**Product brief: pneumatic gate valve, DN100 CF**

**Who needs it, and why**
- Builders and users of ultra-high-vacuum systems fit a gate valve between a chamber and its pump, or between two chambers. One side can then be vented while the other stays under vacuum.

**Goals**
- Full 100 mm clear opening.
- Works at pressures down to 1e-10 mbar.
- Holds 1.6 bar across the shut valve, whichever side is vented.
- Stays shut if the air supply fails.
- Opens with up to 30 mbar between the two sides.
- Shows on the valve, and signals to the controller separately, "open" and "fully shut". A stalled valve must never signal shut.

**Must fit**
- Two CF100 ports to ISO 3669: outside 152 mm, 16 M8 bolts on a 130.3 mm circle, knife edges for copper gaskets.
- 70 mm between port faces, with nothing standing beyond them.
- Shop air at 4 to 7 bar, through G1/8 ports.

**Limits**
- Length overall: 570 mm.
- Mass: 12.5 kg.
- Any mounting position.

**Duty and environment**
- Clean indoor air outside; no grease on the vacuum side.
- Bake at 200 °C with the valve shut. Electrical items and hoses may come off for it.
- 40,000 cycles between overhauls, which are done with both ports still bolted in the line.

**Business**
- 1,000 a year.
- Making cost: 1,100 euros at most.

**Maker**
- A vacuum-equipment firm with machining, sheet-metal work, several welding processes, surface treatment, clean assembly and leak testing. Outside suppliers offer castings, forgings, extrusions, plastics, rubber, springs, pressings, brazing, coatings and catalogue parts.

# The design

**What the valve has to withstand**

1. **Gate load.** The shut gate must hold 1.6 bar. On a seal of 106 mm mean diameter, that is 8,825 mm² × 0.16 MPa = 1.41 kN. The bad case is pressure from the seat side, which pushes the gate off its seat.
2. **Opening load.** 30 mbar on the same area is 26 N.
3. **Wall load.** Flat walls carry 1 bar from outside.

**Shutting without rubbing**

4. **Two plates, not one.** A single plate would send the 1.41 kN through its carriage and rollers into thin walls. Two plates spread between the port flanges close that load path: gate, balls, counter plate, opposite flange. The carriage only moves them.
5. **Balls, not wedges.** Ungreased stainless can rub at a friction coefficient of 0.5. Locking needs an estimated 1.1 kN on the seal, so a wedge with two sliding faces takes 2 × 1,100 × 0.5 = 1.1 kN. Six pairs of 6 mm balls roll instead. Each pair climbs ramps pressed into the plates and lifts each plate 1.9 mm.
6. **Flattening ramps.** The seal begins to squeeze at about 1.45 mm of lift, where the slope is down to about 12°. Even with full seal force there, the push is 2 × 1,100 × tan 12° = 470 N.
7. **Lock without air.** Past the crest the balls drop into dips 0.05 mm deep. The seal's own force holds them there.
8. **Rubber gate seal.** A metal seal wants some 50 N/mm or more, about 17 kN round this rim. FKM moulded on the gate needs 1.1 kN, is rated for about 200 °C and serves the cost aim. The bead is 2.6 mm high. Locked, it overlaps its seat by 0.8 mm, of which the 3 mm plates give back about 0.2, leaving 0.6/2.6 = 23% squeeze.
9. **Leaf springs pull the plates in.** Each gives about 50 N at rest and more when locked, against the 26 N. Three 14 mm holes in the counter plate vent the space between the plates.

**A thin body that stays flat**

10. **Bent sheet, not billet.** A solid block of 152 × 301 × 70 mm weighs 25 kg, and still over 15 kg with the channel and bores cut out. Two 304 half shells of 2.5 mm sheet, welded to turned port flanges, serve both the mass limit and the cost aim.
11. **Ribs and crossbars.** The seal travels 1.0 mm from the wall, and roller play can take 0.45 of that, or more at the rim if the carriage tilts. An unstiffened panel of 135 × 149 mm, simply supported, bows 0.053 × 0.1 × 135⁴/(193,000 × 2.5³) = 0.6 mm and could touch. A crossbar and two ribs on each side cut the span on the centre line to about 71 mm.
12. **Bolted bonnet.** The mechanism leaves through a 135 × 22 mm mouth while the ports stay bolted. Ten M8 screws press two ridges into a 0.8 mm copper gasket. At 10 Nm they give about 78 kN on 130 mm², or 600 MPa. Rubber here would let gas permeate.

**Getting 120 mm of stroke into the vacuum**

13. **Stroke.** The plates travel 109.5 mm and the carriage runs on 10.5 mm to lock them.
14. **Edge-welded bellows.** A sliding seal drags air in at every stroke. A formed bellows takes up perhaps a third of its free length, so it needs about 360 mm and makes the valve some 680 mm long. The edge-welded one works between 77.5 and 197.5 mm. At 20 mm outside it fits the 22 mm channel. It is slender, so it glides on the PTFE-coated stem, on the air side.

**The actuator**

15. **50 mm cylinder.** At 4 bar it pushes 1,963 × 0.4 = 785 N, against 470 N before friction. A 40 mm bore gives 503 N, which leaves almost nothing for friction. It is double-acting; the dips make a closing spring unnecessary.
16. **Offset of 9 mm.** With the stem off the body's centre line, the air block on one side and the socket on the other both stay within the flange's 152 mm width. Only the air elbow stands out.
17. **Signals from the ends of the stroke.** In the last 3 mm either way, the piston draws a sealed rod along, which moves the pointer and presses that end's switch. In between, a spring preloaded to 21 N centres the rod against 0.7 × 19.6 = 14 N of air. The closed switch acts about 1.4 mm before the end, with the balls practically at the crest.

**How the pieces are made**

- Shells, ribs, crossbars, straps, leaf springs and gasket: laser-cut sheet and plate, bent where needed. Bends need a radius of about one thickness.
- Port flanges: turned. Knife edge and seat are finished last, on the welded body, so weld distortion is cut away.
- Neck flange, bonnet and carriage: milled from plate, with round inside corners.
- Plates: laser-cut blanks, pressed; the counter plate is then pierced. The embosses stay shallow and the rims are faced to height.
- Stem, stem head, bellows collar and tube, pins, rollers: turned, with thin lips where the bellows is welded.
- Barrel: extruded 6063, drilled, honed and anodised. At 1,000 a year a profile costs less than milling the shape from solid.
- Neck, front cap, piston and air block: machined from 6061.
- Rear cap: A356, gravity die cast with draft, then milled on the sealing side.
- Indicator cover and slide: injection-moulded glass-filled PBT.
- Bellows: stamped 316L diaphragms, welded edge to edge.
- Bought: balls, O-rings, guide ring, screws, clips, switches, socket and air fittings.

**Order of assembly**

1. Weld the body, finish the ports, leak-test.
2. Weld head to stem and tube to bonnet, then coat the stem. Weld the bellows to head and collar, then the collar to the tube. Leak-test.
3. Build the carriage with rollers, springs, balls and plates; pin it to the stem.
4. Add the gasket, slide the insert into the body and tighten the bonnet crosswise.
5. Fit neck, front cap and tie rods, then the barrel with piston and trip rod, the piston nut and the rear cap.
6. Fit the air block. Wire the indicator, fit it and try both switches.

**Check against the brief**

- Clear opening 100 mm: met on nominal sizes only; the open pack's nose stands level with the bore's edge, without margin. It must be shortened by the stroke's tolerance, and the end wall's pad thickened to match.
- CF100 ports, 70 mm: met, 152 mm with 16 M8. Nothing beyond the faces: not assured; bonnet, neck flange, ribs and crossbars are flush at 70 mm and must come down by their tolerance.
- Length: met, 515.5 mm of 570.
- Mass: met, 11.1 kg of 12.5.
- Air at 4 to 7 bar, G1/8: the ports are met; 785 N at 4 bar stands against an estimated 470 N, without friction. Balls rubbing in their holes at 0.5 would make that 470/(1 − 0.5) = 940 N; the push must be worked out with the seal force as it builds up, then tested.
- 1e-10 mbar: to be tested by leak and outgassing tests. No grease inside: met, balls and rollers run dry.
- 1.6 bar either way: to be tested. I estimate at least 14% squeeze left at 1.6 bar from the bad side.
- Shut without air: the dips provide it; to be tested under pressure.
- Opening at 30 mbar: about 50 N or more against 26 N; to be tested for a sticking seal.
- Separate signals: met by two switches. Never falsely shut: not met yet; the dips begin √(2 × 20 × 0.05) = 1.4 mm before the end, just where the closed switch acts. It must sit farther forward, to act inside them; the switch point is then to be tested.
- Any position: not shown; rollers guide the carriage on all four walls and springs hold both plates, but roller play can tilt the seal by 0.9 × 53/48 = 1.0 mm, its whole gap. Unless the stem's fork prevents that, the rollers must stand farther apart, with the side rollers moved in between them.
- 200 °C bake: to be tested. The indicator bears only 80 °C and must come off.
- 40,000 cycles: to be tested. The bellows is the weak spot, since its diaphragms are highly stressed and only cycling proves their life. The hard balls also bed a track into the soft plates, at the cost of squeeze and of the 0.05 mm dips. That stays open: the tracks must be hardened, or cycling must prove their depth harmless.
- Overhaul in the line: met, through the bonnet; the screws behind the front cap need a ball-end bit held at an angle.
- 1,100 euros: not costed; quotes must settle it before release. The sheet body, rubber gate seal, extruded barrel and cast cap serve it.

design.py (build123d, millimetres) builds the pieces and their assembly, and ends with product, the parts list, where each made piece names the folder of its shop programs. Its other words: bodies: what moves as one, the first standing still; joins: how the copies of a body hold; joints: a tree, each at 0 in the pose drawn; after: joints that move first; stops: copies that meet at the end of a range; followers: pushed along until they touch; springs: their two ends; cables: drawn only; order: each copy with the way it comes from, and how far; show: about six seconds of the product at work; stands: false if it is held, hung or bolted down; mounted: what a wall, door or bench holds; bends: pressed aside as the other moves; part_of: the larger machine; yearly: how many are made in a year; spec: the ratings, loads, sizes and flows of such a product; harnesses: wires and cables with their ends, holds and runs, cut to length. Part 1 of 2:

FILE: design.py
"""DN100 CF ultra-high-vacuum gate valve: ball-locked plates, bellows, air cylinder and position indicator."""
from math import acos, atan, cos, degrees, radians, sin, tan

from build123d import *


# Port flanges: CF100 to ISO 3669
FACE_TO_FACE, BORE, CF_D = 70, 100, 152
CF_PCD, CF_HOLES, CF_HOLE_DEPTH, CF_SINK = 130.3, 16, 16, 8.8
RECESS_D, KNIFE_D, KNIFE_DEPTH, FLOOR_DEPTH, FLANK = 120.6, 115.3, 0.65, 1.2, 20
LEAK_W, LEAK_DEPTH, LEAK_FROM = 5, 2, 59.7
SEAT_D = 114
SPIGOT_R, RIM_BREAK, MID = SEAT_D / 2 - 0.1, 0.4, FACE_TO_FACE / 2

# Welded body
BODY_W, BODY_H, BODY_END = 140, 27, 71
WALL, BEND_R = 2.5, 2.5
INSIDE_W, INSIDE_H = BODY_W - 2 * WALL, BODY_H - 2 * WALL
FRAME_W, BAR_T, BAR_H, RIB_L, RIB_Y = 141, 8, MID - BODY_H / 2, 69.5, 54.5
END_T, END_LIP, END_RELIEF = 11.5, 1.5, 4
END_X = BODY_END - END_T
BEAD, FOOT_BEAD, TACK_L, STITCH_ARC, STITCHES = 2.2, 1.2, 6, 17, (40, 147.5, 180, 212.5, 320)
SEAM_STITCH, SEAM_STITCHES = (13.5, 3), range(-200, 61, 20)

# Bonnet joint
BONNET_X, BONNET_W, BONNET_T, NECK_FLANGE_T, CORNER_R = -250, 145, 13.5, 10.5, 1
LAND, LAND_W, LAND_H, LAND_FLANK, MOUTH_R = (138, 39, 6), 0.55, 0.3, 30, 3.5
COPPER, COPPER_T = (FRAME_W, 66, 3), 0.8
SCREW_PITCH, SCREW_V = 31.5, 26  # beside the ribs, and so far out that a ball-end bit passes the front cap
BONNET_SCREWS = [(SCREW_PITCH * i, s * SCREW_V) for s in (1, -1) for i in range(-2, 3)]
BONNET_BORE_D, BONNET_BORE_H = 14, 8  # counterbores
DOWELS = [(1.5 * SCREW_PITCH, SCREW_V), (-SCREW_PITCH / 2, -SCREW_V)]  # they let the gate in one way up only
DOWEL_SEAT, DOWEL_SLIP = 3.97, 4.2
# Tightening sinks a ridge half its height into each side of the copper; they are drawn just touching
LAND_X = BONNET_X + BONNET_T + COPPER_T
SHELL_X = LAND_X + LAND_H + NECK_FLANGE_T

PACK_X = -8
LOCK, LOCK_SPARE = 10.5, 1
NOSE = END_X
OPEN, SHUT = -BORE / 2 - NOSE - PACK_X, LOCK - PACK_X

# Gate and counter plate
PLATE_D, RIM_R, DISH_BEND = 110, 49.5, 3
GATE_RISE, GATE_SLOPE, COUNTER_RISE, COUNTER_SLOPE = 0.3, 12, 2, 24
PLATE_T = 3  # stiff enough to keep the seal squeezed against 1.6 bar
BALL_D, LIFT = 6, 1.9
BALLS = [(x, s * y) for x, y in ((22.5, 17), (-7, 34), (-32, 17)) for s in (1, -1)]
DETENT_R, DETENT_BLEND = 5, 7
CREST_R, RUN_OUT = 18, 0.02  # the ramp flattens out over this radius while the seal is squeezed
RAMP = degrees(acos(1 - (LIFT + RUN_OUT) / (CREST_R + DETENT_R)))
DIP, DIP_R = 0.05, 20  # past the crest each ball drops into a coined dip, which keeps the valve locked without air
ARCH_R, ARCH_H, ARCH_W, BLEND = 15.5, 2.5, 11.5, 1.5
INNER_BLEND = 3.5
VENTS, VENT_D = [(19.5, 35), (19.5, -35), (-39, 0)], 14
SEAL_D, SEAL_W, SEAL_H = 106, 2.6, 2.6  # 60 Shore A; locked, it reaches 0.8 past its seat, of which the plates' flexing takes 0.2
PLATE_Z = BALL_D - LIFT

# Carriage, spring stop and leaf springs
CARRIAGE_L, CARRIAGE_W, CARRIAGE_T = 2 * (NOSE - LOCK - LOCK_SPARE), 120, 8
TAIL_W, TAIL_T, TAIL_X = 11, 3.8, -62.5
PIN_X, PIN_D, PIN_L = -69, 5, 11.5  # so far back that it stays outside the plates' rims as they lock
STRAP_L, STRAP_W, STRAP_T = 38, 6, 3
STRAP_NECK = STRAP_W / 2
NOSE_W, NOSE_R = 8, 3
STOP_W, STOP_T, LUG_X, NOTCH_Z, PLAY = 15, 3, 5.5, PLATE_Z - STRAP_T - 0.2, 0.3
LEAF_T, LEAF_W, LEAF_TIP_W, LEAF_WAY, LEAF_TIP, LEAF_ROOT, LEAF_END = 1, 24, 5, 6, -4, 34, 44
LEAF_SLOPE = 2 * degrees(atan((PLATE_Z - STOP_T / 2) / LEAF_ROOT))
LEAF_BEND = LEAF_ROOT / sin(radians(LEAF_SLOPE))
RIVETS, RIVET_HOLE = [(37, 3.5), (37, -3.5)], 2.6
LEDGE_T, LEDGE_FROM = STOP_T - 0.2, -3
ROLLER_D, ROLLER_W, ROLLER_X, JOURNAL_D, AXLE_D, AXLE_DEPTH, AXLE_VENT_D = 21.2, 4, 24, 5, 4, 10, 6
SIDE_ROLLER_D, SIDE_PLAY, SEAM_ROOM = 12, 0.6, 2  # all at mid-height keeps SEAM_ROOM off the root of the shells' seam
SIDE_X, SIDE_Y = (CARRIAGE_L - SIDE_ROLLER_D) / 2, (INSIDE_W - SIDE_ROLLER_D) / 2 - SIDE_PLAY

# Stem and bellows; the actuator stands off the body's centre line
STEM_Y = 9
STEM_D, RUN = 10, 0.05  # RUN comes off each shaft that slides
STEM_COAT = 0.025  # the bellows glides on this PTFE, on its air side
STEM_R = (STEM_D - RUN) / 2 - STEM_COAT
HEAD_X, HEAD_L, HEAD_BOSS, FORK_Z, FORK_GAP = PIN_X - 10, 15.5, 3, 4, TAIL_T + 0.4
BELLOWS_D, BELLOWS_BORE, BELLOWS_X = 20, 10.5, BONNET_X - 16  # it begins deep in the neck
BELLOWS_L = PACK_X + HEAD_X - BELLOWS_X
LIP_T, LIP_GAP, LIP_ROOT = 0.25, 1.25, 17  # a weld lip for each end diaphragm
TUBE_D, TUBE_BORE, COLLAR_D, COLLAR_SEAT, COLLAR_L = 25, 22, 24, 2, 3.5
TUBE_X = BELLOWS_X - COLLAR_SEAT
TUBE_L = BONNET_X + BONNET_T - LAND_H - TUBE_X

# Cylinder
NECK_L, NECK_W, NECK_H, NECK_R = 22, 82, 30, 1.5
CAP_D, CAP_T, CAP_VENT = 87, 12, 2.5
HUB_L, BUSH_D, GLAND_D, GLAND, BREATHER_V = 2, 14, 13.4, (-2.5, 0.2), 9.5
BUSH_R, BUSH_L = BUSH_D / 2 + 0.02, CAP_T + HUB_L - GLAND[1]  # a press fit; the bellows' collar keeps it in when hot
NECK_SCREWS, NECK_BORE_H = [(u, v) for u in (37, -37) for v in (11, -11)], 5.5
BARREL_L, BARREL_W, BARREL_H, LOBE_H = 144.5, 85, 62, 46
CHANNEL_W, CHANNEL_DEPTH = 35.4, 2
CYLINDER_D, LEAD_IN, SMALL_LEAD_IN = 50, 0.7, 0.4  # 30 degrees, wherever an O-ring enters
# Each cap has an oval spigot that centres the barrel and seals radially round bore, duct and trip rod, even with slack screws
OVAL, OVAL_L, OVAL_SEAT = (70, 53), 4.5, 5.5
OVAL_SEAL, OVAL_GROOVE_W, OVAL_GROOVE_DEPTH = 2.3, 2, 1.15
TIE_D, TIE_U, CRADLE_R, TIE_FLATS, TIE_FLAT_AT, TIE_FLAT_L = 6, 30, 3.3, 5, 22, 10
TIE_L = BARREL_L - PLAY  # short of the rear cap, so that the screws clamp the barrel
TIES = [(s * TIE_U, t * (LOBE_H / 2 + CRADLE_R)) for s in (1, -1) for t in (1, -1)]
REAR_T, REAR_R, REAR_BOSS, REAR_SEAT = 8.5, 6, 11, 6.5
PISTON_L, PISTON_BOSS, PISTON_BORE, NUT_RECESS = BARREL_L - 2 * OVAL_L - (SHUT - OPEN), 0.5, 7, 8.5
GUIDE_Z, GUIDE_W, GUIDE_BORE, PISTON_SEAL = 2.4, 4, 47, 10.5
CAP_X = BONNET_X - NECK_L - CAP_T
BARREL_X = CAP_X - BARREL_L
STEM_X = CAP_X - OVAL_L - SHUT
PISTON_X = STEM_X - PISTON_L
STEM_L, STEM_TAIL, STEM_SEAL, STEM_KEY = PACK_X + HEAD_X - HEAD_BOSS - STEM_X, 15, 2.6, 3

# Air block: two G1/8 ports to ISO 228, open to both sides
BLOCK_L, BLOCK_W, BLOCK_T, PORTS, PORT_OUT = 75.5, 23, 16, (22, 41), 12.5
G_D, G_PITCH, ELBOW_TURN, PLUG_TURNS = 9.73, 0.907, 26, (5, -20)
BLOCK_V = (LOBE_H - BLOCK_T) / 2
DUCT_U, DUCT_D, FEED_D = 26, 4, 3
BLOCK_SCREWS, BLOCK_BORE_H, FACE_SEAL_D, FACE_SEAL_H = (10, 62), 5, 8, 1.15

# Position indicator: in the last of the stroke, either way, the piston draws the trip rod and its pointer to that end's tick.
# In between a preloaded spring centres them, so the unlocked valve stands with its pointer short of the closed tick
TRIP = 3
TRIP_SPARE, TRIP_U, TRIP_D, TRIP_SEAL = 0.5, -30, 5, 10
TRIP_END = OVAL_SEAT - TRIP - TRIP_SPARE
TRIP_X, TRIP_L = BARREL_X + TRIP_END, BARREL_L - 2 * TRIP_END
FINGER_T, FINGER_L, POCKET_DEPTH = 2, 10, 11
FINGER_REACH = OVAL_L + PISTON_BOSS + TRIP - TRIP_END
SPRING_X, TRIP_SPRING_D, TRIP_WIRE, TRIP_SPRING_L, SPRING_SEAT_T, SPRING_SEAT_BORE = 8, 7, 0.9, 18, 1.5, 5.1
WINDOW_L, WINDOW_DEPTH = TRIP_SPRING_L + 2 * SPRING_SEAT_T, TRIP_SPRING_D / 2 + 0.2
STOP_HEAD_D = 4.5  # two screw heads on the rod carry the spring's seats along
STOP_SCREWS = [SPRING_X + s * (WINDOW_L + STOP_HEAD_D) / 2 for s in (-1, 1)]
COVER_X, COVER_L, COVER_W, COVER_H, COVER_R, COVER_WALL, DRAFT = -332.5, 95, 31, 33, 3.5, 2, 1
COVER_U = CHANNEL_DEPTH - BARREL_W / 2
COVER_SCREWS, COVER_SEAT = [(x, y) for x in (42, -42) for y in (11.2, -11.2)], 30.5
SOCKET_X, SOCKET_D, KNOCKOUT_X, KNOCKOUT_D = 19, 16, -17.5, 15
POINTER_X, POINTER_W, POINTER_H, POINTER_T, SLIDE_T, SLIDE_GAP = 16, 7, 8.5, 1.2, 2, 0.2
POST_X, POST_D, POST_L, TRIP_FLAT, TRIP_FLAT_L = -14, 6, 21.5, 2, 8
POST_FOOT = COVER_U - TRIP_U + TRIP_FLAT
TRIP_HOLES = [COVER_X - TRIP_X + x for x in (POST_X, *STOP_SCREWS)]
EARTH, WASHER_T, LUG_T = (31, 7), 0.4, 0.8
SCALE_W, SCALE_H, SCALE_T, SCALE_Z, TICK = 22, 26.5, 0.5, 3, (7, 20)
SWITCH, SWITCH_Z, SWITCH_HOLES, TAGS = (10, 20, 6.4), 5, [(7.2, 4.75), (7.2, -4.75)], (-7, 0, 7)
SLEEVE_L, PLUNGER_L, PLUNGER_TRAVEL = 4, 7, 4  # a sprung plunger that switches after 1.3
SWITCH_GAP = POST_D / 2 + SLIDE_GAP + PLUNGER_TRAVEL + SLEEVE_L
SWITCHES = [Pos(POST_X, 0, SWITCH_Z) * Rot(0, 0, a) * Pos(SWITCH_GAP, 0) for a in (0, 180)]

UP = (Align.CENTER, Align.CENTER, Align.MIN)
DOWN = (Align.CENTER, Align.CENTER, Align.MAX)
FLIP = Rot(180, 0, 0)

# Turned outlines, as (radius, z)
KNIFE = [(RECESS_D / 2, 0), (RECESS_D / 2, -KNIFE_DEPTH - (RECESS_D - KNIFE_D) / 2 * tan(radians(FLANK))),
         (KNIFE_D / 2, -KNIFE_DEPTH), (KNIFE_D / 2 - 0.1, -FLOOR_DEPTH), (BORE / 2, -FLOOR_DEPTH)]
STEM_END = [(2.3, -STEM_TAIL), (3, 0.7 - STEM_TAIL), (3, -6.8), (2.3, -6.8), (2.3, -4.8), ((PISTON_BORE - RUN) / 2, -4.8),
            ((PISTON_BORE - RUN) / 2, 0), (4.65, 0), (STEM_R, 1)]  # M6, relief, piston seat
HEAD_STUD = [(2.3, -13), (3, -12.3), (3, -5), (2.3, -5), (2.3, -HEAD_BOSS), (STEM_R, -HEAD_BOSS), (STEM_R, 0)]  # M6
COLLAR = [(BELLOWS_D / 2, 0), (BELLOWS_D / 2, LIP_T + LIP_GAP), ((TUBE_BORE - RUN) / 2, LIP_T + LIP_GAP),
          ((TUBE_BORE - RUN) / 2, COLLAR_SEAT), (COLLAR_D / 2, COLLAR_SEAT), (COLLAR_D / 2, COLLAR_L)]
TUBE = [(COLLAR_D / 2, 0), (COLLAR_D / 2, 5), ((TUBE_D - RUN) / 2, 6), ((TUBE_D - RUN) / 2, TUBE_L)]
TUBE_MOUTH = [(TUBE_BORE / 2 + RIM_BREAK, TUBE_L), (TUBE_BORE / 2, TUBE_L - 1)]
TIE_STUD = [(1.9, 9), (2.5, 8.4), (2.5, 2), (1.95, 2), (1.95, 0), (TIE_D / 2, 0)]  # M5
AXLE = [(1.8, -7), (AXLE_D / 2 + 0.015, -6.3), (AXLE_D / 2 + 0.015, 0), (JOURNAL_D / 2 - RUN, 0),
        (JOURNAL_D / 2 - RUN, ROLLER_W + PLAY), (3.5, ROLLER_W + PLAY), (3.5, (INSIDE_W - CARRIAGE_W) / 2 - SEAM_ROOM)]
PISTON_R, PISTON_HUB_R, NUT_RECESS_R = CYLINDER_D / 2 - 0.2, 13, 8.5
PISTON_MOUTH = [(PISTON_BORE / 2 + 0.3, PISTON_L), (PISTON_BORE / 2, PISTON_L - 0.8)]  # lead-in for the stem's seal

# Grooves, as (middle, width, root diameter)
PISTON_GROOVES = [(GUIDE_Z + GUIDE_W / 2, GUIDE_W + 0.2, GUIDE_BORE), (PISTON_SEAL, 4, 45)]
STEM_GROOVES = [(-STEM_SEAL, 1.4, PISTON_BORE - 1.6)]
LIP_GROOVES = [(LIP_T + LIP_GAP / 2, LIP_GAP, LIP_ROOT)]
PIN_GROOVES = [(s * (CARRIAGE_T / 2 + 0.4), 0.65, 3.2) for s in (1, -1)]  # DIN 6799
TRIP_GROOVES = [(z, 1.4, 3.4) for z in (TRIP_SEAL, TRIP_L - TRIP_SEAL)]


def turned(*outline, grooves=()):
    """A half section, less its grooves, revolved about z."""
    with BuildPart() as p:
        with BuildSketch(Plane.XZ):
            with BuildLine():
                Polyline(*outline, close=True)
            make_face()
            for z, width, root in grooves:
                with Locations((root / 2, z)):
                    Rectangle(root, width, align=(Align.MIN, Align.CENTER), mode=Mode.SUBTRACT)
        revolve(axis=Axis.Z)
    return p.part


def ring(outer, bore, length):
    return turned((bore / 2, 0), (outer / 2, 0), (outer / 2, length), (bore / 2, length))


def grooved_pin(d, z0, z1, grooves):
    r = (d - RUN) / 2
    return turned((0, z0), (r - 0.3, z0), (r, z0 + 0.3), (r, z1 - 0.3), (r - 0.3, z1), (0, z1), grooves=grooves)


# ---- Body

def make_half_shell():
    with BuildPart() as p:
        with BuildSketch(Plane.YZ.offset(SHELL_X)):
            RectangleRounded(BODY_W, BODY_H, BEND_R + WALL)
            RectangleRounded(INSIDE_W, INSIDE_H, BEND_R, mode=Mode.SUBTRACT)
        extrude(amount=BODY_END - SHELL_X)
        split(bisect_by=Plane.XY, keep=Keep.BOTTOM)
        Hole(SEAT_D / 2)
    return p.part


def leak_grooves():
    with BuildSketch() as s:
        with PolarLocations(LEAK_FROM, 2):
            RectangleRounded(25, LEAK_W, 2.2, align=(Align.MIN, Align.CENTER))
    return s.sketch


def make_port_flange():
    """The spigot passes through the shell; its end is the seat."""
    seat = -BAR_H - WALL
    with BuildPart() as p:
        add(turned(*KNIFE, (BORE / 2, seat + RIM_BREAK), (BORE / 2 + RIM_BREAK, seat), (SPIGOT_R, seat), (SPIGOT_R, -BAR_H),
                   (CF_D / 2, -BAR_H), (CF_D / 2, -RIM_BREAK), (CF_D / 2 - RIM_BREAK, 0)))
        with PolarLocations(CF_PCD / 2, CF_HOLES, 180 / CF_HOLES):
            CounterSinkHole(4, CF_SINK / 2, CF_HOLE_DEPTH, 90)
        extrude(leak_grooves(), -LEAK_DEPTH, mode=Mode.SUBTRACT)
    return p.part


def end_wall_pad():
    with BuildSketch() as s:
        RectangleRounded(INSIDE_W - 2 * END_RELIEF, INSIDE_H - 2 * END_RELIEF, BEND_R)
    return s.sketch


def make_end_wall():
    """Only its lip touches the shells, and the weld fuses right through that; the pad halts the spring stop."""
    with BuildPart() as p:
        with BuildSketch(Plane.XY.offset(END_T)):
            RectangleRounded(INSIDE_W, INSIDE_H, BEND_R)
        extrude(amount=-END_LIP)
        extrude(end_wall_pad(), END_T)
    return p.part


def make_crossbar():
    with BuildPart() as p:
        Box(FRAME_W, BAR_H, BAR_T, align=UP)
    return p.part


def make_rib():
    with BuildPart() as p:
        Box(RIB_L, BAR_H, BAR_T, align=UP)
    return p.part


def ridge_foot():
    with BuildSketch() as s:
        RectangleRounded(*LAND)
        offset(amount=-LAND_W, mode=Mode.SUBTRACT)
    return s.sketch


def make_neck_flange():
    with BuildPart() as p:
        with BuildSketch(Plane.XY.offset(LAND_H)):
            RectangleRounded(FRAME_W, FACE_TO_FACE, CORNER_R)
        extrude(amount=NECK_FLANGE_T)
        extrude(Pos(0, 0, LAND_H) * FLIP * ridge_foot(), LAND_H, taper=LAND_FLANK)
        with BuildSketch():
            RectangleRounded(INSIDE_W, INSIDE_H, MOUTH_R)
        extrude(amount=LAND_H + NECK_FLANGE_T, mode=Mode.SUBTRACT)
        with Locations(*BONNET_SCREWS):
            Hole(4)
        with Locations(*DOWELS):
            Hole(DOWEL_SEAT / 2)
    return p.part


def make_bonnet():
    """z = 0 is the air side."""
    with BuildPart() as p:
        with BuildSketch():
            RectangleRounded(BONNET_W, FACE_TO_FACE, CORNER_R)
        extrude(amount=BONNET_T - LAND_H)
        extrude(Pos(0, 0, BONNET_T - LAND_H) * ridge_foot(), LAND_H, taper=LAND_FLANK)
        with Locations(*[Pos(at) * FLIP for at in BONNET_SCREWS]):
            CounterBoreHole(4.5, BONNET_BORE_D / 2, BONNET_BORE_H)
        with Locations(*DOWELS):
            Hole(DOWEL_SLIP / 2)
        with Locations(Pos(STEM_Y, 0) * FLIP):
            Hole(TUBE_D / 2)
            with Locations(*NECK_SCREWS):
                Hole(2, 9.5)
    return p.part


def make_bonnet_gasket():
    with BuildPart() as p:
        with BuildSketch():
            RectangleRounded(*COPPER)
            RectangleRounded(INSIDE_W, LAND[1] - 4, 4, mode=Mode.SUBTRACT)
            with Locations(*BONNET_SCREWS):
                Circle(4.5, mode=Mode.SUBTRACT)
            with Locations(*DOWELS):
                Circle(DOWEL_SLIP / 2, mode=Mode.SUBTRACT)
        extrude(amount=COPPER_T)
    return p.part


# ---- Plate pack

def plate_form(rise, slope, skin, radius=PLATE_D / 2):
    """All that lies under a pressed plate's inner face (skin 0) or outer face (skin = PLATE_T)."""
    knee = RIM_R - skin * tan(radians(slope / 2))
    foot = knee - rise / tan(radians(slope))
    with BuildPart() as detent:  # a drop, whose hollow tail is the ball's ramp
        with BuildSketch(Plane.YZ * Rot(0, 0, -90)):
            Circle(DETENT_R + skin)
        revolve(axis=Axis((0, 0, CREST_R + DETENT_R), (0, -1, 0)), revolution_arc=RAMP)
        Sphere(DETENT_R + skin, 0, 90, rotation=(0, -90, 180), align=UP)
    with BuildPart() as p:
        with BuildSketch(Plane.XZ) as s:
            Polygon((0, -35), (radius, -35), (radius, rise + skin), (knee, rise + skin), (foot, skin), (0, skin), align=None)
            fillet(s.vertices().sort_by_distance((foot, skin))[0], DISH_BEND + PLATE_T - skin)
            fillet(s.vertices().sort_by_distance((knee, rise + skin))[0], DISH_BEND + skin)
        revolve(axis=Axis.Z)
        with Locations(*[Pos(x, y, LIFT - DETENT_R) * Rot(0, RAMP, 0) for x, y in BALLS]):
            add(detent.part)
        with BuildSketch(Plane.XY.offset(ARCH_H - ARCH_R)):  # the arch gives the spring's tip room over the strap
            half, crown = ARCH_W / 2 + skin * tan(radians(22.5)), ARCH_R + skin
            Polygon((0, -half - 5), (crown - 5, -half - 5), (crown, -half), (crown, half), (crown - 5, half + 5), (0, half + 5), align=None)
        revolve(axis=Axis((0, 0, ARCH_H - ARCH_R), (0, 1, 0)))
        fillet([e for e in p.edges().filter_by(GeomType.CIRCLE) if abs(e.radius - crown) < 0.01], BLEND + skin)
        *drops, arch = p.faces().filter_by(Plane.XY).sort_by(Axis.Z)[1].inner_wires().sort_by(SortBy.LENGTH)
        fillet([e for drop in drops for e in drop.edges()], DETENT_BLEND - skin)
        fillet(arch.edges(), BLEND if skin else INNER_BLEND)
        if not skin:
            with Locations(*[(x + LOCK, y, DIP) for x, y in BALLS]):
                Sphere(DIP_R, 80, 90, align=DOWN)
    return p.part


def make_gate():
    with BuildPart() as p:
        add(plate_form(GATE_RISE, GATE_SLOPE, PLATE_T))
        add(plate_form(GATE_RISE, GATE_SLOPE, 0), mode=Mode.SUBTRACT)
    return p.part


def make_counter_plate():
    with BuildPart() as p:
        add(plate_form(COUNTER_RISE, COUNTER_SLOPE, PLATE_T))
        add(plate_form(COUNTER_RISE, COUNTER_SLOPE, 0), mode=Mode.SUBTRACT)
        with Locations(*VENTS):
            Hole(VENT_D / 2)
    return p.part


def make_gate_seal():
    with BuildPart() as p:
        with BuildSketch(Plane.XZ) as s:
            with Locations((SEAL_D / 2, SEAL_H / 2)):
                Rectangle(SEAL_W, SEAL_H)
            fillet(s.vertices().group_by(Axis.Y)[-1], SEAL_W / 2 - 0.1)
        revolve(axis=Axis.Z)
    return p.part


def make_strap():
    """Its neck lies between the spring stop's lugs, and the leaf bears on it at the plate's centre."""
    with BuildPart() as p:
        with BuildSketch():
            RectangleRounded(STRAP_W, STRAP_L, 1.5)
            Rectangle(STRAP_W, STOP_W + PLAY, align=(Align.MIN, Align.CENTER), mode=Mode.SUBTRACT)
        extrude(amount=STRAP_T)
    return p.part


def make_spring_stop():
    with BuildPart() as p:
        Box(2 * LUG_X, STOP_W, CARRIAGE_T)
        Box(2 * LUG_X, LEAF_WAY, CARRIAGE_T, mode=Mode.SUBTRACT)
        with BuildSketch(), Locations((-LUG_X, 0)):
            Rectangle(LUG_X + LEAF_END - NOSE_R, STOP_W, align=(Align.MIN, Align.CENTER))
            Rectangle(LUG_X + NOSE, NOSE_W, align=(Align.MIN, Align.CENTER))
            fillet(vertices().sort_by_distance((LEAF_END, 0))[:2], NOSE_R)
        extrude(amount=STOP_T / 2, both=True)
        with Locations(Pos(), FLIP), Locations((-STRAP_NECK / 2, 0, NOTCH_Z)):
            Box(STRAP_NECK + PLAY, STOP_W, CARRIAGE_T, align=UP, mode=Mode.SUBTRACT)
        with Locations(*RIVETS):
            Hole(RIVET_HOLE / 2)
    return p.part


def leaf_plan(tip=LEAF_TIP):
    with BuildSketch() as s:
        half = [(tip, LEAF_TIP_W / 2), (LUG_X + 2, LEAF_TIP_W / 2), (LEAF_ROOT, LEAF_W / 2), (LEAF_END, LEAF_W / 2)]
        Polygon(*[(x, -y) for x, y in half], *half[::-1], align=None)
        fillet(s.vertices().group_by(Axis.X)[-1], 3.5)
        fillet(s.vertices().group_by(Axis.X)[0], 1)
        with Locations(*RIVETS):
            Circle(RIVET_HOLE / 2, mode=Mode.SUBTRACT)
    return s.sketch


def make_leaf_spring():
    """Flat when free; the strap bends it up, so that it pulls its plate onto the balls."""
    with BuildPart() as p:
        with BuildSketch(Plane.XZ):
            with Locations((LEAF_ROOT, STOP_T / 2 + LEAF_BEND)):
                Circle(LEAF_BEND)
                Circle(LEAF_BEND - LEAF_T, mode=Mode.SUBTRACT)
                Rectangle(LEAF_BEND, 2 * LEAF_BEND, align=(Align.MIN, Align.CENTER), mode=Mode.SUBTRACT)
            with Locations((LEAF_ROOT, STOP_T / 2)):
                Rectangle(LEAF_END - LEAF_ROOT, LEAF_T, align=Align.MIN)
        extrude(amount=LEAF_W, both=True)
        extrude(leaf_plan(), 2 * PLATE_Z, mode=Mode.INTERSECT)
    return p.part


def carriage_plan():
    with BuildSketch() as s:
        RectangleRounded(CARRIAGE_L, CARRIAGE_W, 5)
        with GridLocations(2 * SIDE_X, 0, 2, 1):  # ears for the side rollers
            RectangleRounded(SIDE_ROLLER_D, INSIDE_W - 2 * SEAM_ROOM, 3)
        SlotCenterPoint((-CARRIAGE_L / 2, STEM_Y), (PIN_X, STEM_Y), TAIL_W)
        fillet(s.vertices().sort_by_distance((-CARRIAGE_L / 2, STEM_Y))[:2], 5)
        with Locations((LEAF_END, 0)):  # way for the spring stop and its nose
            Rectangle(LEAF_END + LUG_X + LOCK + LOCK_SPARE, STOP_W + PLAY, align=(Align.MAX, Align.CENTER), mode=Mode.SUBTRACT)
            Rectangle(LEAF_END, NOSE_W + 2 * PLAY, mode=Mode.SUBTRACT)
        with Locations((-LOCK / 2, 0)):  # window for the straps
            RectangleRounded(STRAP_W + LOCK + 2 * LOCK_SPARE, STRAP_L + 2, 2, mode=Mode.SUBTRACT)
    return s.sketch


def ledge_plan():
    """The springs' roots slide on this ledge, and its end wall draws the pack open."""
    with BuildSketch() as s:
        with Locations((LEDGE_FROM, 0)):
            RectangleRounded(LEAF_END - LEDGE_FROM, LEAF_W + 2 * PLAY, 3.5, align=(Align.MIN, Align.CENTER))
    return s.sketch


AXLES = [Pos(x, s * CARRIAGE_W / 2) * Rot(-90 * s, 0, 0) for s in (1, -1) for x in (ROLLER_X, -ROLLER_X)]
SIDE_AXLES = [Pos(x, y, CARRIAGE_T / 2) for y in (SIDE_Y, -SIDE_Y) for x in (SIDE_X, -SIDE_X)]
AXLE_VENTS = [(x, s * (CARRIAGE_W / 2 - AXLE_DEPTH)) for s in (1, -1) for x in (ROLLER_X, -ROLLER_X)]


def make_carriage():
    with BuildPart() as p:
        extrude(carriage_plan(), CARRIAGE_T / 2, both=True)
        with BuildSketch(Plane.XY.offset(LEDGE_T / 2), Plane(FLIP).offset(LEDGE_T / 2)):
            add(ledge_plan())
        extrude(amount=CARRIAGE_T, mode=Mode.SUBTRACT)
        with Locations(*BALLS):
            Hole(BALL_D / 2 + 0.05)
        with Locations((TAIL_X, STEM_Y)), Locations(Pos(), FLIP), Locations((0, 0, TAIL_T / 2)):
            Box(2 * TAIL_W, 2 * TAIL_W, CARRIAGE_T, align=(Align.MAX, Align.CENTER, Align.MIN), mode=Mode.SUBTRACT)
        with Locations((PIN_X, STEM_Y)):
            Hole(PIN_D / 2)
        with Locations(*AXLE_VENTS):
            Hole(AXLE_VENT_D / 2)
        with Locations(*AXLES, *SIDE_AXLES):
            Hole(AXLE_D / 2, AXLE_DEPTH)
    return p.part


def make_roller(d=ROLLER_D):
    with BuildPart() as p:
        Cylinder(d / 2, ROLLER_W, align=UP)
        chamfer(p.edges().sort_by(Axis.Z)[-1], 0.5)
        Hole(JOURNAL_D / 2)
    return p.part


def make_side_roller():
    """It runs on the narrow wall's plain sheet, above the seam."""
    return make_roller(SIDE_ROLLER_D)


def make_axle():
    return turned((0, AXLE[0][1]), *AXLE, (0, AXLE[-1][1]))


# ---- Feedthrough

def make_cross_pin():
    return grooved_pin(PIN_D, -PIN_L / 2, PIN_L / 2, PIN_GROOVES)


def make_stem_head():
    """Its fork is no thicker than the carriage, and passes between the plates as they lock."""
    with BuildPart() as p:
        add(turned((0, HEAD_STUD[0][1]), *HEAD_STUD, (BELLOWS_D / 2, 0), (BELLOWS_D / 2, HEAD_L), (0, HEAD_L), grooves=LIP_GROOVES))
        with Locations((0, 0, FORK_Z)):
            Box(BELLOWS_D, FORK_GAP, HEAD_L, align=UP, mode=Mode.SUBTRACT)
            with GridLocations(0, 2 * CARRIAGE_T, 1, 2):
                Box(BELLOWS_D, CARRIAGE_T, HEAD_L, align=UP, mode=Mode.SUBTRACT)
        with Locations(Pos(0, 0, PIN_X - HEAD_X) * Rot(90, 0, 0)):
            Hole(PIN_D / 2)
    return p.part


def make_stem():
    """z = 0 is the piston's shoulder."""
    with BuildPart() as p:
        add(turned((0, -STEM_TAIL), *STEM_END, (STEM_R, STEM_L), (0, STEM_L), grooves=STEM_GROOVES))
        with Locations((0, 0, STEM_L)):
            Hole(3, 15)
        with BuildSketch(Plane.XY.offset(-STEM_TAIL)):  # a key holds it here while the nut is tightened
            RegularPolygon(STEM_KEY / 2, 6, major_radius=False)
        extrude(amount=STEM_KEY, mode=Mode.SUBTRACT)
        with Locations(Pos(0, 0, -STEM_TAIL) * FLIP):
            Hole(STEM_KEY / 2, STEM_KEY + 1)
    return p.part


def make_bellows():
    return ring(BELLOWS_D, BELLOWS_BORE, BELLOWS_L)  # a stack of edge-welded diaphragms


def make_bellows_collar():
    return turned((BELLOWS_BORE / 2, 0), *COLLAR, (BELLOWS_BORE / 2, COLLAR_L), grooves=LIP_GROOVES)


def make_bellows_tube():
    """Welded to the bonnet on the vacuum side, and through its wall to the collar; it also centres the neck."""
    return turned((TUBE_BORE / 2, 0), *TUBE, *TUBE_MOUTH)


# ---- Cylinder

def make_neck():
    with BuildPart() as p:
        with BuildSketch():
            RectangleRounded(NECK_W, NECK_H, NECK_R)
        extrude(amount=NECK_L)
        Hole(TUBE_D / 2)
        with Locations(*NECK_SCREWS):
            Hole(2.25)
    return p.part


def oval(inset=0):
    with BuildSketch() as s:
        SlotOverall(OVAL[0] - 2 * inset, OVAL[1] - 2 * inset)
    return s.sketch


def finger_pocket():
    with BuildSketch() as s:
        SlotCenterPoint((TRIP_U + FINGER_L / 2, 0), (TRIP_U, 0), TRIP_D + 2 * PLAY)
    return s.sketch


def cap_spigot():
    with BuildPart() as p:
        extrude(oval(RUN), -OVAL_L)
        with BuildSketch(Plane.XY.offset(-OVAL_SEAL)):
            add(oval())
            add(oval(OVAL_GROOVE_DEPTH), mode=Mode.SUBTRACT)
        extrude(amount=OVAL_GROOVE_W / 2, both=True, mode=Mode.SUBTRACT)
    return p.part


CAP_BORE = [(BUSH_D / 2, CAP_T + HUB_L), (BUSH_D / 2, GLAND[1]), (GLAND_D / 2, GLAND[1]), (GLAND_D / 2, GLAND[0]),
            (STEM_D / 2 + 0.1, GLAND[0])]


def make_front_cap():
    hub, way = (TUBE_D - RUN) / 2, CAP_BORE[-1][0]
    with BuildPart() as p:
        add(turned((0, 0), (CAP_D / 2, 0), (CAP_D / 2, CAP_T), (hub, CAP_T), (hub, CAP_T + HUB_L), (0, CAP_T + HUB_L)))
        Box(2 * CAP_D, BARREL_H, CAP_D, mode=Mode.INTERSECT)
        add(cap_spigot())
        add(turned((0, CAP_T + HUB_L), *CAP_BORE, (way, -OVAL_L), (0, -OVAL_L)), mode=Mode.SUBTRACT)
        extrude(Pos(0, 0, -OVAL_L) * finger_pocket(), POCKET_DEPTH, mode=Mode.SUBTRACT)
        with Locations(*TIES):
            Hole(2.5)
        with Locations(FLIP), Locations(*NECK_SCREWS):
            CounterBoreHole(2.25, 3.75, NECK_BORE_H)
        with Locations(Pos(0, BARREL_H / 2, CAP_T / 2) * Rot(-90, 0, 0)):  # the bellows breathes here
            CounterSinkHole(CAP_VENT / 2, CAP_VENT / 2 + 0.5, BARREL_H / 2 - BREATHER_V + 0.5, 90)
        with Locations((0, BREATHER_V, CAP_T + HUB_L)):
            Hole(1, HUB_L + CAP_T / 2)
    return p.part


def make_bush():
    with BuildPart() as p:
        Cylinder(BUSH_R, BUSH_L, align=UP)
        chamfer(p.edges().sort_by(Axis.Z)[0], 0.2)
        Hole(STEM_D / 2)
    return p.part


def barrel_outline():
    with BuildSketch() as s:
        RectangleRounded(BARREL_W, LOBE_H, 1)
        RectangleRounded(2 * (TIE_U - CRADLE_R), BARREL_H, 1)
        fillet(s.vertices().sort_by_distance((0, 0))[:4], CRADLE_R)
        with Locations((COVER_U, 0)):
            Rectangle(5, CHANNEL_W, align=(Align.MAX, Align.CENTER), mode=Mode.SUBTRACT)
    return s.sketch


def trip_windows():
    """In the barrel's channel, x along it from the cover's middle: ways for the post and the stop screws, and the spring's room."""
    with BuildSketch() as post, Locations((POST_X, 0)):
        SlotCenterToCenter(2 * TRIP + 2, POST_D + PLAY)
    with BuildSketch() as stops, Locations((SPRING_X, 0)):
        SlotCenterToCenter(WINDOW_L + STOP_HEAD_D + 2 * TRIP + 1, TRIP_D + 0.2)
    with BuildSketch() as spring, Locations((SPRING_X, 0)):
        RectangleRounded(WINDOW_L, 2 * TRIP_SPRING_D, 3.3)
    return [(CHANNEL * s.sketch, TRIP_U - COVER_U + more) for s, more in ((spring, WINDOW_DEPTH), (post, 0), (stops, 0))]


CHANNEL = Plane((COVER_U, 0, COVER_X - BARREL_X), (0, 0, 1), (-1, 0, 0))


def make_barrel():
    air_side = Plane((BARREL_W / 2, BLOCK_V, 0), (0, 0, 1), (1, 0, 0))
    with BuildPart() as p:
        extrude(barrel_outline(), BARREL_L)
        for end, outward, port in zip((0, BARREL_L), (FLIP, Pos()), PORTS):
            mouth = Pos(0, 0, end) * outward
            extrude(mouth * oval(), -OVAL_SEAT, mode=Mode.SUBTRACT)
            extrude(mouth * FLIP * oval(-SMALL_LEAD_IN), 1, taper=30, mode=Mode.SUBTRACT)
            for u, d, lead in ((0, CYLINDER_D, LEAD_IN), (TRIP_U, TRIP_D, SMALL_LEAD_IN)):
                with Locations(mouth * Pos(u, 0, -OVAL_SEAT)):
                    CounterSinkHole(d / 2, d / 2 + lead, counter_sink_angle=60)
            with Locations((DUCT_U, BLOCK_V, end)):  # a duct from each end to its port
                Cylinder(DUCT_D / 2, 2 * abs(port - end) + DUCT_D, mode=Mode.SUBTRACT)
        with Locations(air_side):
            with Locations(*[(z, 0) for z in PORTS]):
                Hole(FEED_D / 2, BARREL_W / 2 - DUCT_U)
            with Locations(*[(z, 0) for z in BLOCK_SCREWS]):
                Hole(2, 10.5)
        for window, depth in trip_windows():
            extrude(window, -depth, mode=Mode.SUBTRACT)
        with Locations(CHANNEL), Locations(*COVER_SCREWS, EARTH):
            Hole(1.5, 6.4)
    return p.part


def rear_casting(stock=0):
    """stock is milled off the joint face and the spigot."""
    with BuildPart() as p:
        with BuildSketch() as foot:
            RectangleRounded(2 * (TIE_U + REAR_R), 2 * (TIES[0][1] + REAR_R), REAR_R)
        extrude(amount=REAR_T, taper=2)
        fillet(p.edges().group_by(Axis.Z)[-1], 1.5)
        with Locations(*[(u, v, REAR_T - 2) for u, v in TIES]):
            Cone(REAR_R - 0.4, REAR_R - 0.7, REAR_BOSS - REAR_T + 2, align=UP)
        fillet(p.edges().group_by(Axis.Z)[-1], 1)
        if stock:
            extrude(foot.sketch, -stock)
            extrude(Pos(0, 0, -stock) * FLIP * oval(RUN - stock), OVAL_L, taper=4)
    return p.part


def make_rear_cap():
    with BuildPart() as p:
        add([rear_casting(), cap_spigot()])
        extrude(Pos(0, 0, -OVAL_L) * finger_pocket(), POCKET_DEPTH, mode=Mode.SUBTRACT)
        with Locations(*[(u, v, REAR_BOSS) for u, v in TIES]):
            CounterBoreHole(2.25, 3.75, REAR_BOSS - REAR_SEAT)
    return p.part


def make_tie_rod():
    """z = 0 is the shoulder on the front cap."""
    with BuildPart() as p:
        add(turned((0, TIE_STUD[0][1]), *TIE_STUD, (TIE_D / 2, -TIE_L), (0, -TIE_L)))
        with Locations(Pos(0, 0, -TIE_L) * FLIP):
            Hole(2, 12)
        with Locations((0, 0, -TIE_FLAT_AT)), GridLocations(0, TIE_FLATS + 2, 1, 2):
            Box(TIE_D, 2, TIE_FLAT_L, mode=Mode.SUBTRACT)
    return p.part


def make_piston():
    front = PISTON_L - PISTON_BOSS
    return turned((PISTON_BORE / 2, NUT_RECESS), (NUT_RECESS_R, NUT_RECESS), (NUT_RECESS_R, 0), (PISTON_HUB_R, 0),
                  (PISTON_HUB_R, PISTON_BOSS), (PISTON_R, PISTON_BOSS), (PISTON_R, front), (PISTON_HUB_R, front),
                  (PISTON_HUB_R, PISTON_L), *PISTON_MOUTH, grooves=PISTON_GROOVES)


def make_air_block():
    """y = 0 lies on the barrel."""
    with BuildPart() as p:
        Box(BLOCK_L, BLOCK_W, BLOCK_T, align=(Align.MIN, Align.MIN, Align.CENTER))
        with Locations(*[(x, PORT_OUT) for x in PORTS]):
            Hole(G_D / 2)
        with Locations(Plane.XZ), Locations(*[(x, 0) for x in PORTS]):
            CounterBoreHole(FEED_D / 2, FACE_SEAL_D / 2, FACE_SEAL_H, PORT_OUT)
        with Locations(*[Pos(x, BLOCK_W) * Rot(-90, 0, 0) for x in BLOCK_SCREWS]):
            CounterBoreHole(2.25, 4, BLOCK_BORE_H)
    return p.part


# ---- Indicator

def make_trip_rod():
    """A finger is screwed to each end, the pointer's post onto its flat."""
    with BuildPart() as p:
        add(grooved_pin(TRIP_D, 0, TRIP_L, TRIP_GROOVES))
        with Locations(FLIP, (0, 0, TRIP_L)):
            Hole(1.25, 6)
        seats = [Pos(-TRIP_FLAT, 0, z) * Rot(0, -90, 0) for z in TRIP_HOLES]
        with Locations(seats[0]):
            Box(TRIP_FLAT_L, TRIP_D, TRIP_D, align=UP, mode=Mode.SUBTRACT)
        with Locations(*seats):
            Hole(1.25)
    return p.part


def make_trip_spring():
    return ring(TRIP_SPRING_D, TRIP_SPRING_D - 2 * TRIP_WIRE, TRIP_SPRING_L)


def make_spring_seat():
    return ring(TRIP_SPRING_D, SPRING_SEAT_BORE, SPRING_SEAT_T)


def finger_plan(length):
    with BuildSketch() as s:
        Circle(TRIP_D / 2)
        Rectangle(length, TRIP_D, align=(Align.MIN, Align.CENTER))
        Circle(1.35, mode=Mode.SUBTRACT)
    return s.sketch


def make_finger():
    """Its tip is bent into the bore, where the piston meets it."""
    with BuildPart() as p:
        with BuildSketch(Plane.XZ) as s:
            inner = FINGER_L - FINGER_T
            Polygon((-TRIP_D, -FINGER_T), (FINGER_L, -FINGER_T), (FINGER_L, FINGER_REACH), (inner, FINGER_REACH), (inner, 0), (-TRIP_D, 0), align=None)
            fillet(s.vertices().sort_by_distance((inner, 0))[0], FINGER_T)
            fillet(s.vertices().sort_by_distance((FINGER_L, -FINGER_T))[0], 2 * FINGER_T)
        extrude(amount=TRIP_D, both=True)
        extrude(finger_plan(FINGER_L), FINGER_REACH, both=True, mode=Mode.INTERSECT)
    return p.part


def post_core():
    with BuildPart() as p:
        with Locations((0, 0, POST_FOOT - SLIDE_GAP)):
            Cone(1.55, 1.35, POST_L, align=UP)
    return p.part


def make_pointer_slide():
    """A pointer on each side of the cover; at either tick the post presses that end's switch."""
    span = CHANNEL_W - 0.5
    with BuildPart() as p:
        with BuildSketch():
            with Locations((-POST_D, 0)):
                RectangleRounded(POINTER_X - POST_X + POST_D + 3, POST_D + 6, 3, align=(Align.MIN, Align.CENTER))
            with Locations((POINTER_X - POST_X, 0)):
                Rectangle(POINTER_W, span)
        extrude(amount=SLIDE_T)
        for reach in (POST_FOOT + POST_L - SLIDE_GAP, POST_FOOT - SLIDE_GAP):
            with BuildSketch():
                Circle(POST_D / 2)
            extrude(amount=reach, taper=0.6)
        for y in ((span - POINTER_T) / 2, (POINTER_T - span) / 2):
            for z, size in ((SLIDE_T, (POINTER_W, POINTER_T)), (POINTER_H, (0.8, 0.9))):
                with BuildSketch(Pos(POINTER_X - POST_X, y, z)):
                    Rectangle(*size)
            loft()
        add(post_core(), mode=Mode.SUBTRACT)
    return p.part


def cover_hollow():
    roof = COVER_H - COVER_WALL
    with BuildPart() as p:
        with BuildSketch():
            with Locations((-1, 0)):
                Rectangle(COVER_L - 2 * COVER_WALL - 2, COVER_W - 2 * COVER_WALL)
            with Locations(*COVER_SCREWS):
                RectangleRounded(10, 7, 1, mode=Mode.SUBTRACT)
        extrude(amount=roof, taper=DRAFT)
        with Locations((KNOCKOUT_X, 0, roof)):
            Cone(KNOCKOUT_D / 2 - COVER_WALL, KNOCKOUT_D / 2 - COVER_WALL - 0.3, 3.5, align=UP)
        with Locations(*SWITCHES), Locations(*[(x, y, SWITCH[2]) for x, y in SWITCH_HOLES]):
            Cone(2.2, 2.4, roof - SWITCH_Z - SWITCH[2], align=UP, mode=Mode.SUBTRACT)
            Cone(0.9, 0.8, 8, align=UP)
        with Locations(*COVER_SCREWS):
            Cone(1.95, 1.65, COVER_SEAT, align=UP)
        with Locations((POINTER_X, 0)):  # the pointers leave through the rim
            Box(POINTER_W + 2 * TRIP + 2, COVER_W + 2, SLIDE_T + 2.5 * SLIDE_GAP, align=UP)
    return p.part


def make_indicator_cover():
    with BuildPart() as p:
        with BuildSketch():
            RectangleRounded(COVER_L, COVER_W, COVER_R)
        extrude(amount=COVER_H, taper=DRAFT)
        with BuildSketch(Plane.XY.offset(COVER_SEAT)):  # corner steps for the screw heads
            with GridLocations(COVER_L, COVER_W, 2, 2):
                RectangleRounded(19, 15.4, 3)
        extrude(amount=5, taper=-DRAFT, mode=Mode.SUBTRACT)
        with BuildSketch(Pos(COVER_L / 2, 0, 10)):  # two flutes in the front end
            with GridLocations(0, 8, 1, 2):
                RectangleRounded(4, 5, 0.5)
        extrude(amount=COVER_H, taper=-DRAFT, mode=Mode.SUBTRACT)
        with Locations((KNOCKOUT_X, 0, COVER_H)):
            Cone(KNOCKOUT_D / 2, KNOCKOUT_D / 2 - 0.3, 3.5, align=UP)
        fillet(p.edges().group_by(Axis.Z)[-1], 0.8)
        add(cover_hollow(), mode=Mode.SUBTRACT)
        with Locations((SOCKET_X, 0)):
            Hole(SOCKET_D / 2 + 0.1)
    return p.part


def scale_plan():
    with BuildSketch() as s:
        Rectangle(SCALE_W, SCALE_H, align=(Align.CENTER, Align.MIN))
        fillet(s.vertices().group_by(Axis.Y)[-1], 5)
    return s.sketch


def make_scale():
    with BuildPart() as p:
        extrude(scale_plan(), SCALE_T)
        with Locations((0, sum(TICK) / 2, SCALE_T)), GridLocations(2 * TRIP, 0, 2, 1):
            Box(0.3, TICK[1] - TICK[0], 0.3, align=DOWN, mode=Mode.SUBTRACT)
    return p.part


# ---- Bought parts

def screw(d, length, head_d, head_h):
    with BuildPart() as p:
        Cylinder(d / 2, length, align=DOWN)
        Cylinder(head_d / 2, head_h, align=UP)
        with BuildSketch(Plane.XY.offset(head_h)):
            RegularPolygon(0.43 * d, 6)
        extrude(amount=-head_h / 2, mode=Mode.SUBTRACT)
    return p.part


def hexagon(flats, height, bore=0):
    with BuildPart() as p:
        with BuildSketch():
            RegularPolygon(flats / 2, 6, major_radius=False)
        extrude(amount=height)
        Cone(flats / 2 + 2 * height, flats / 2 - 0.1, height, align=UP, mode=Mode.INTERSECT)
        if bore:
            Hole(bore / 2)
    return p.part


def o_ring(bore, cord):
    return Torus((bore + cord) / 2, cord / 2)


def make_cap_seal():
    with BuildPart() as p:
        path = oval(OVAL_GROOVE_DEPTH / 2).wire()
        with BuildSketch(Plane(path @ 0, z_dir=path % 0)):
            Circle(0.75)
        sweep(path=path)
    return p.part


def make_flange_stitch():
    with BuildPart() as p:
        with BuildSketch(Plane.XZ), Locations((CF_D / 2, 0)):
            Polygon((0, 0), (BEAD, 0), (0, BEAD), align=None)
        revolve(axis=Axis.Z, revolution_arc=STITCH_ARC)
    return p.part


def make_seam_stitch():
    with BuildPart() as p:
        with BuildSketch():
            SlotOverall(*SEAM_STITCH)
        extrude(amount=0.5, taper=55)
    return p.part


def make_rib_tack():
    with BuildPart() as p:
        Cylinder(BEAD, TACK_L)
        fillet(p.edges().filter_by(GeomType.CIRCLE), 1.5)
        Box(BEAD, BEAD, TACK_L, align=(Align.MIN, Align.MIN, Align.CENTER), mode=Mode.INTERSECT)
    return p.part

def make_frame_fillet():
    with BuildPart() as p:
        field = (RIB_L, 2 * RIB_Y - BAR_T)
        Box(*field, FOOT_BEAD, align=UP)
        with BuildSketch():
            RectangleRounded(*[size - 2 * FOOT_BEAD for size in field], FOOT_BEAD)
        extrude(amount=FOOT_BEAD, taper=-40, mode=Mode.SUBTRACT)
    return p.part


def e_clip(groove, outer, thick):
    with BuildPart() as p:
        add(ring(outer, groove, thick))
        Box(outer, 0.8 * groove, thick, align=(Align.MIN, Align.CENTER, Align.MIN), mode=Mode.SUBTRACT)
    return p.part


def make_guide_ring():
    with BuildPart() as p:
        add(ring(CYLINDER_D - RUN, GUIDE_BORE, GUIDE_W))
        Box(1.5, CYLINDER_D, GUIDE_W, align=(Align.CENTER, Align.MIN, Align.MIN), mode=Mode.SUBTRACT)
    return p.part


def make_rivet():
    grip = STOP_T + 2 * LEAF_T
    return turned((0, 1.5), (1.4, 1.1), (2.2, 0), (1.25, 0), (1.25, -grip), (2.2, -grip), (1.4, -grip - 1.1), (0, -grip - 1.5))


def make_port_plug():
    with BuildPart() as p:
        Cylinder(7.25, 1.2, align=UP)
        with Locations((0, 0, 1.2)):
            add(hexagon(15, 4))
        Cylinder(G_D / 2, 5.5, align=DOWN)
    return p.part


def make_straight_fitting():
    with BuildPart() as p:
        add(make_port_plug())
        Cylinder(6, 12, align=UP)
        Cylinder(4.5, 15, align=UP)
        Hole(1.25)
    return p.part


def make_elbow_fitting():
    outlet = Pos(0, 0, 9) * Rot(90, 0, 0)
    with BuildPart() as p:
        with Locations((0, -2)):
            Box(14, 18, 16, align=UP)
        fillet(p.edges().filter_by(Axis.Z).group_by(Axis.Y)[-1], 5)
        chamfer(p.edges().group_by(Axis.Z)[-1], 2)
        Cylinder(G_D / 2, 5.5, align=DOWN)
        with Locations(outlet):
            Cylinder(3.5, 23, align=UP)
            with Locations((0, 0, 14)):
                add(hexagon(11, 6))
            Cylinder(1.25, 23, align=UP, mode=Mode.SUBTRACT)
        Cylinder(1.5, 21, mode=Mode.SUBTRACT)
    return p.part


def make_switch():
    with BuildPart() as p:
        Box(*SWITCH, align=(Align.MIN, Align.CENTER, Align.MIN))
        with Locations(*[(SWITCH[0], y, SWITCH[2] / 2) for y in TAGS]):
            Box(6, 0.5, 2)
        with Locations(*SWITCH_HOLES):
            Hole(1.2)
        with Locations(Pos(0, 0, SWITCH[2] / 2) * Rot(0, -90, 0)):
            Cylinder(2.5, SLEEVE_L, align=UP)
            with Locations((0, 0, SLEEVE_L)):
                Hole(1.55, PLUNGER_L)
    return p.part


def make_socket():
    with BuildPart() as p:
        add(turned((0, -8), (SOCKET_D / 2, -8), (SOCKET_D / 2, 0), (12.5, 0), (12.5, 1.5), (11.5, 1.5), (11.5, 4.5), (9, 4.5),
                   (9, 8.5), (7.5, 8.5), (7.5, 1), (0, 1), grooves=[(2.2, 0.6, 21.6), (3.5, 0.6, 21.6)]))
        with Locations((0, 0, -2), *[(x, y, -2) for x, y in SOCKET_PINS]):
            Cylinder(0.7, 18)
    return p.part


# ---- Places in the valve

def on_body(x, y=0, v=0):
    """z along the stroke, x across the valve, y upward."""
    return Plane((x, y, MID + v), (0, 1, 0), (1, 0, 0)).location


def on_stem(x, u=0, v=0):
    return on_body(x, STEM_Y + u, v)


def point(place, *at):
    return list((place * Pos(*at)).position)


SOCKET_PINS = [(4.5 * cos(radians(a)), 4.5 * sin(radians(a))) for a in (240, 180, 120, 60, 0, 300)]
PACK = Pos(PACK_X, 0, MID)
SIDES = [Pos(), FLIP]
TRIPS = [on_stem(x, TRIP_U) * side for x, side in zip((TRIP_X, TRIP_X + TRIP_L), SIDES)]
RIBS = [Pos(SHELL_X + RIB_L / 2, y, MID) * side for side in SIDES for y in (RIB_Y, -RIB_Y)]
TACKS = [Pos(s * RIB_L / 2, t * BAR_T / 2, MID - TACK_L / 2) * Rot(0, 0, 90 * i) for i, (s, t) in enumerate(((-1, 1), (1, 1), (1, -1), (-1, -1)))]
CENTRING = on_stem(COVER_X + SPRING_X, TRIP_U)
BLOCK = Pos(BARREL_X, STEM_Y + BARREL_W / 2, MID + BLOCK_V)
STRAIGHT = BLOCK * Pos(PORTS[0], PORT_OUT, -BLOCK_T / 2) * FLIP
ELBOW = BLOCK * Pos(PORTS[1], PORT_OUT, -BLOCK_T / 2) * Rot(0, 0, -ELBOW_TURN) * FLIP
COVER = Pos(COVER_X, STEM_Y + COVER_U, MID) * Rot(90, 0, 0)
SCALE = Pos(0, COVER_W / 2) * Rot(DRAFT, 0, 0) * Pos(0, 0, SCALE_Z) * Rot(90, 180, 0)

if __name__ == "__main__":
    shell, flange, rib, roller, axle, tie_rod = make_half_shell(), make_port_flange(), make_rib(), make_roller(), make_axle(), make_tie_rod()
    assembly = Compound(children=[
        *[Pos(0, 0, MID) * side * shell for side in SIDES],  # Half shell
        *[Pos(0, 0, MID) * side * FLIP * Pos(0, 0, MID) * flange for side in SIDES],  # Port flange
        on_body(END_X) * make_end_wall(),  # End wall-1
        on_body(LAND_X) * make_neck_flange(),  # Neck flange-1
        *[on_body(SHELL_X + RIB_L, 0, s * (MID - BAR_H / 2)) * make_crossbar() for s in (1, -1)],  # Crossbar
        *[at * Pos(0, BAR_T / 2, MID - BAR_H / 2) * Rot(90, 0, 0) * rib for at in RIBS],  # Rib
        *[at * corner * make_rib_tack() for at in RIBS for corner in TACKS],  # Rib tack
        *[Pos(SHELL_X + RIB_L / 2, 0, MID) * side * Pos(0, 0, BODY_H / 2) * make_frame_fillet() for side in SIDES],  # Frame fillet
        *[Pos(0, 0, MID) * side * FLIP * Pos(0, 0, BODY_H / 2) * Rot(0, 0, a - STITCH_ARC / 2) * make_flange_stitch()
          for side in SIDES for a in STITCHES],  # Flange stitch
        *[Pos(x, s * BODY_W / 2, MID) * Rot(-90 * s, 0, 0) * make_seam_stitch() for s in (1, -1) for x in SEAM_STITCHES],  # Seam stitch
        *[on_body(LAND_X - 7, *at) * Cylinder(2, 16, align=UP) for at in DOWELS],  # Dowel
        on_body(BONNET_X + BONNET_T) * make_bonnet_gasket(),  # Bonnet gasket-1
        on_body(BONNET_X) * make_bonnet(),  # Bonnet-1
        *[on_body(BONNET_X + BONNET_BORE_H, *at) * FLIP * screw(8, 16, 13, 8) for at in BONNET_SCREWS],  # Bonnet screw
        PACK * make_carriage(),  # Carriage-1
        *[PACK * at * axle for at in AXLES + SIDE_AXLES],  # Axle
        *[PACK * at * Pos(0, 0, PLAY / 2) * roller for at in AXLES],  # Roller
        *[PACK * at * Pos(0, 0, PLAY / 2) * make_side_roller() for at in SIDE_AXLES],  # Side roller
        *[PACK * side * Pos(x, y, BALL_D / 2) * Sphere(BALL_D / 2) for side in SIDES for x, y in BALLS],  # Ball
        PACK * make_spring_stop(),  # Spring stop-1
        *[PACK * side * make_leaf_spring() for side in SIDES],  # Leaf spring
        *[PACK * Pos(x, y, STOP_T / 2 + LEAF_T) * make_rivet() for x, y in RIVETS],  # Rivet
        *[PACK * side * Pos(0, 0, PLATE_Z - STRAP_T) * make_strap() for side in SIDES],  # Strap
        PACK * Pos(0, 0, PLATE_Z) * make_gate(),  # Gate-1
        PACK * Pos(0, 0, PLATE_Z + GATE_RISE + PLATE_T) * make_gate_seal(),  # Gate seal-1
        PACK * FLIP * Pos(0, 0, PLATE_Z) * make_counter_plate(),  # Counter plate-1
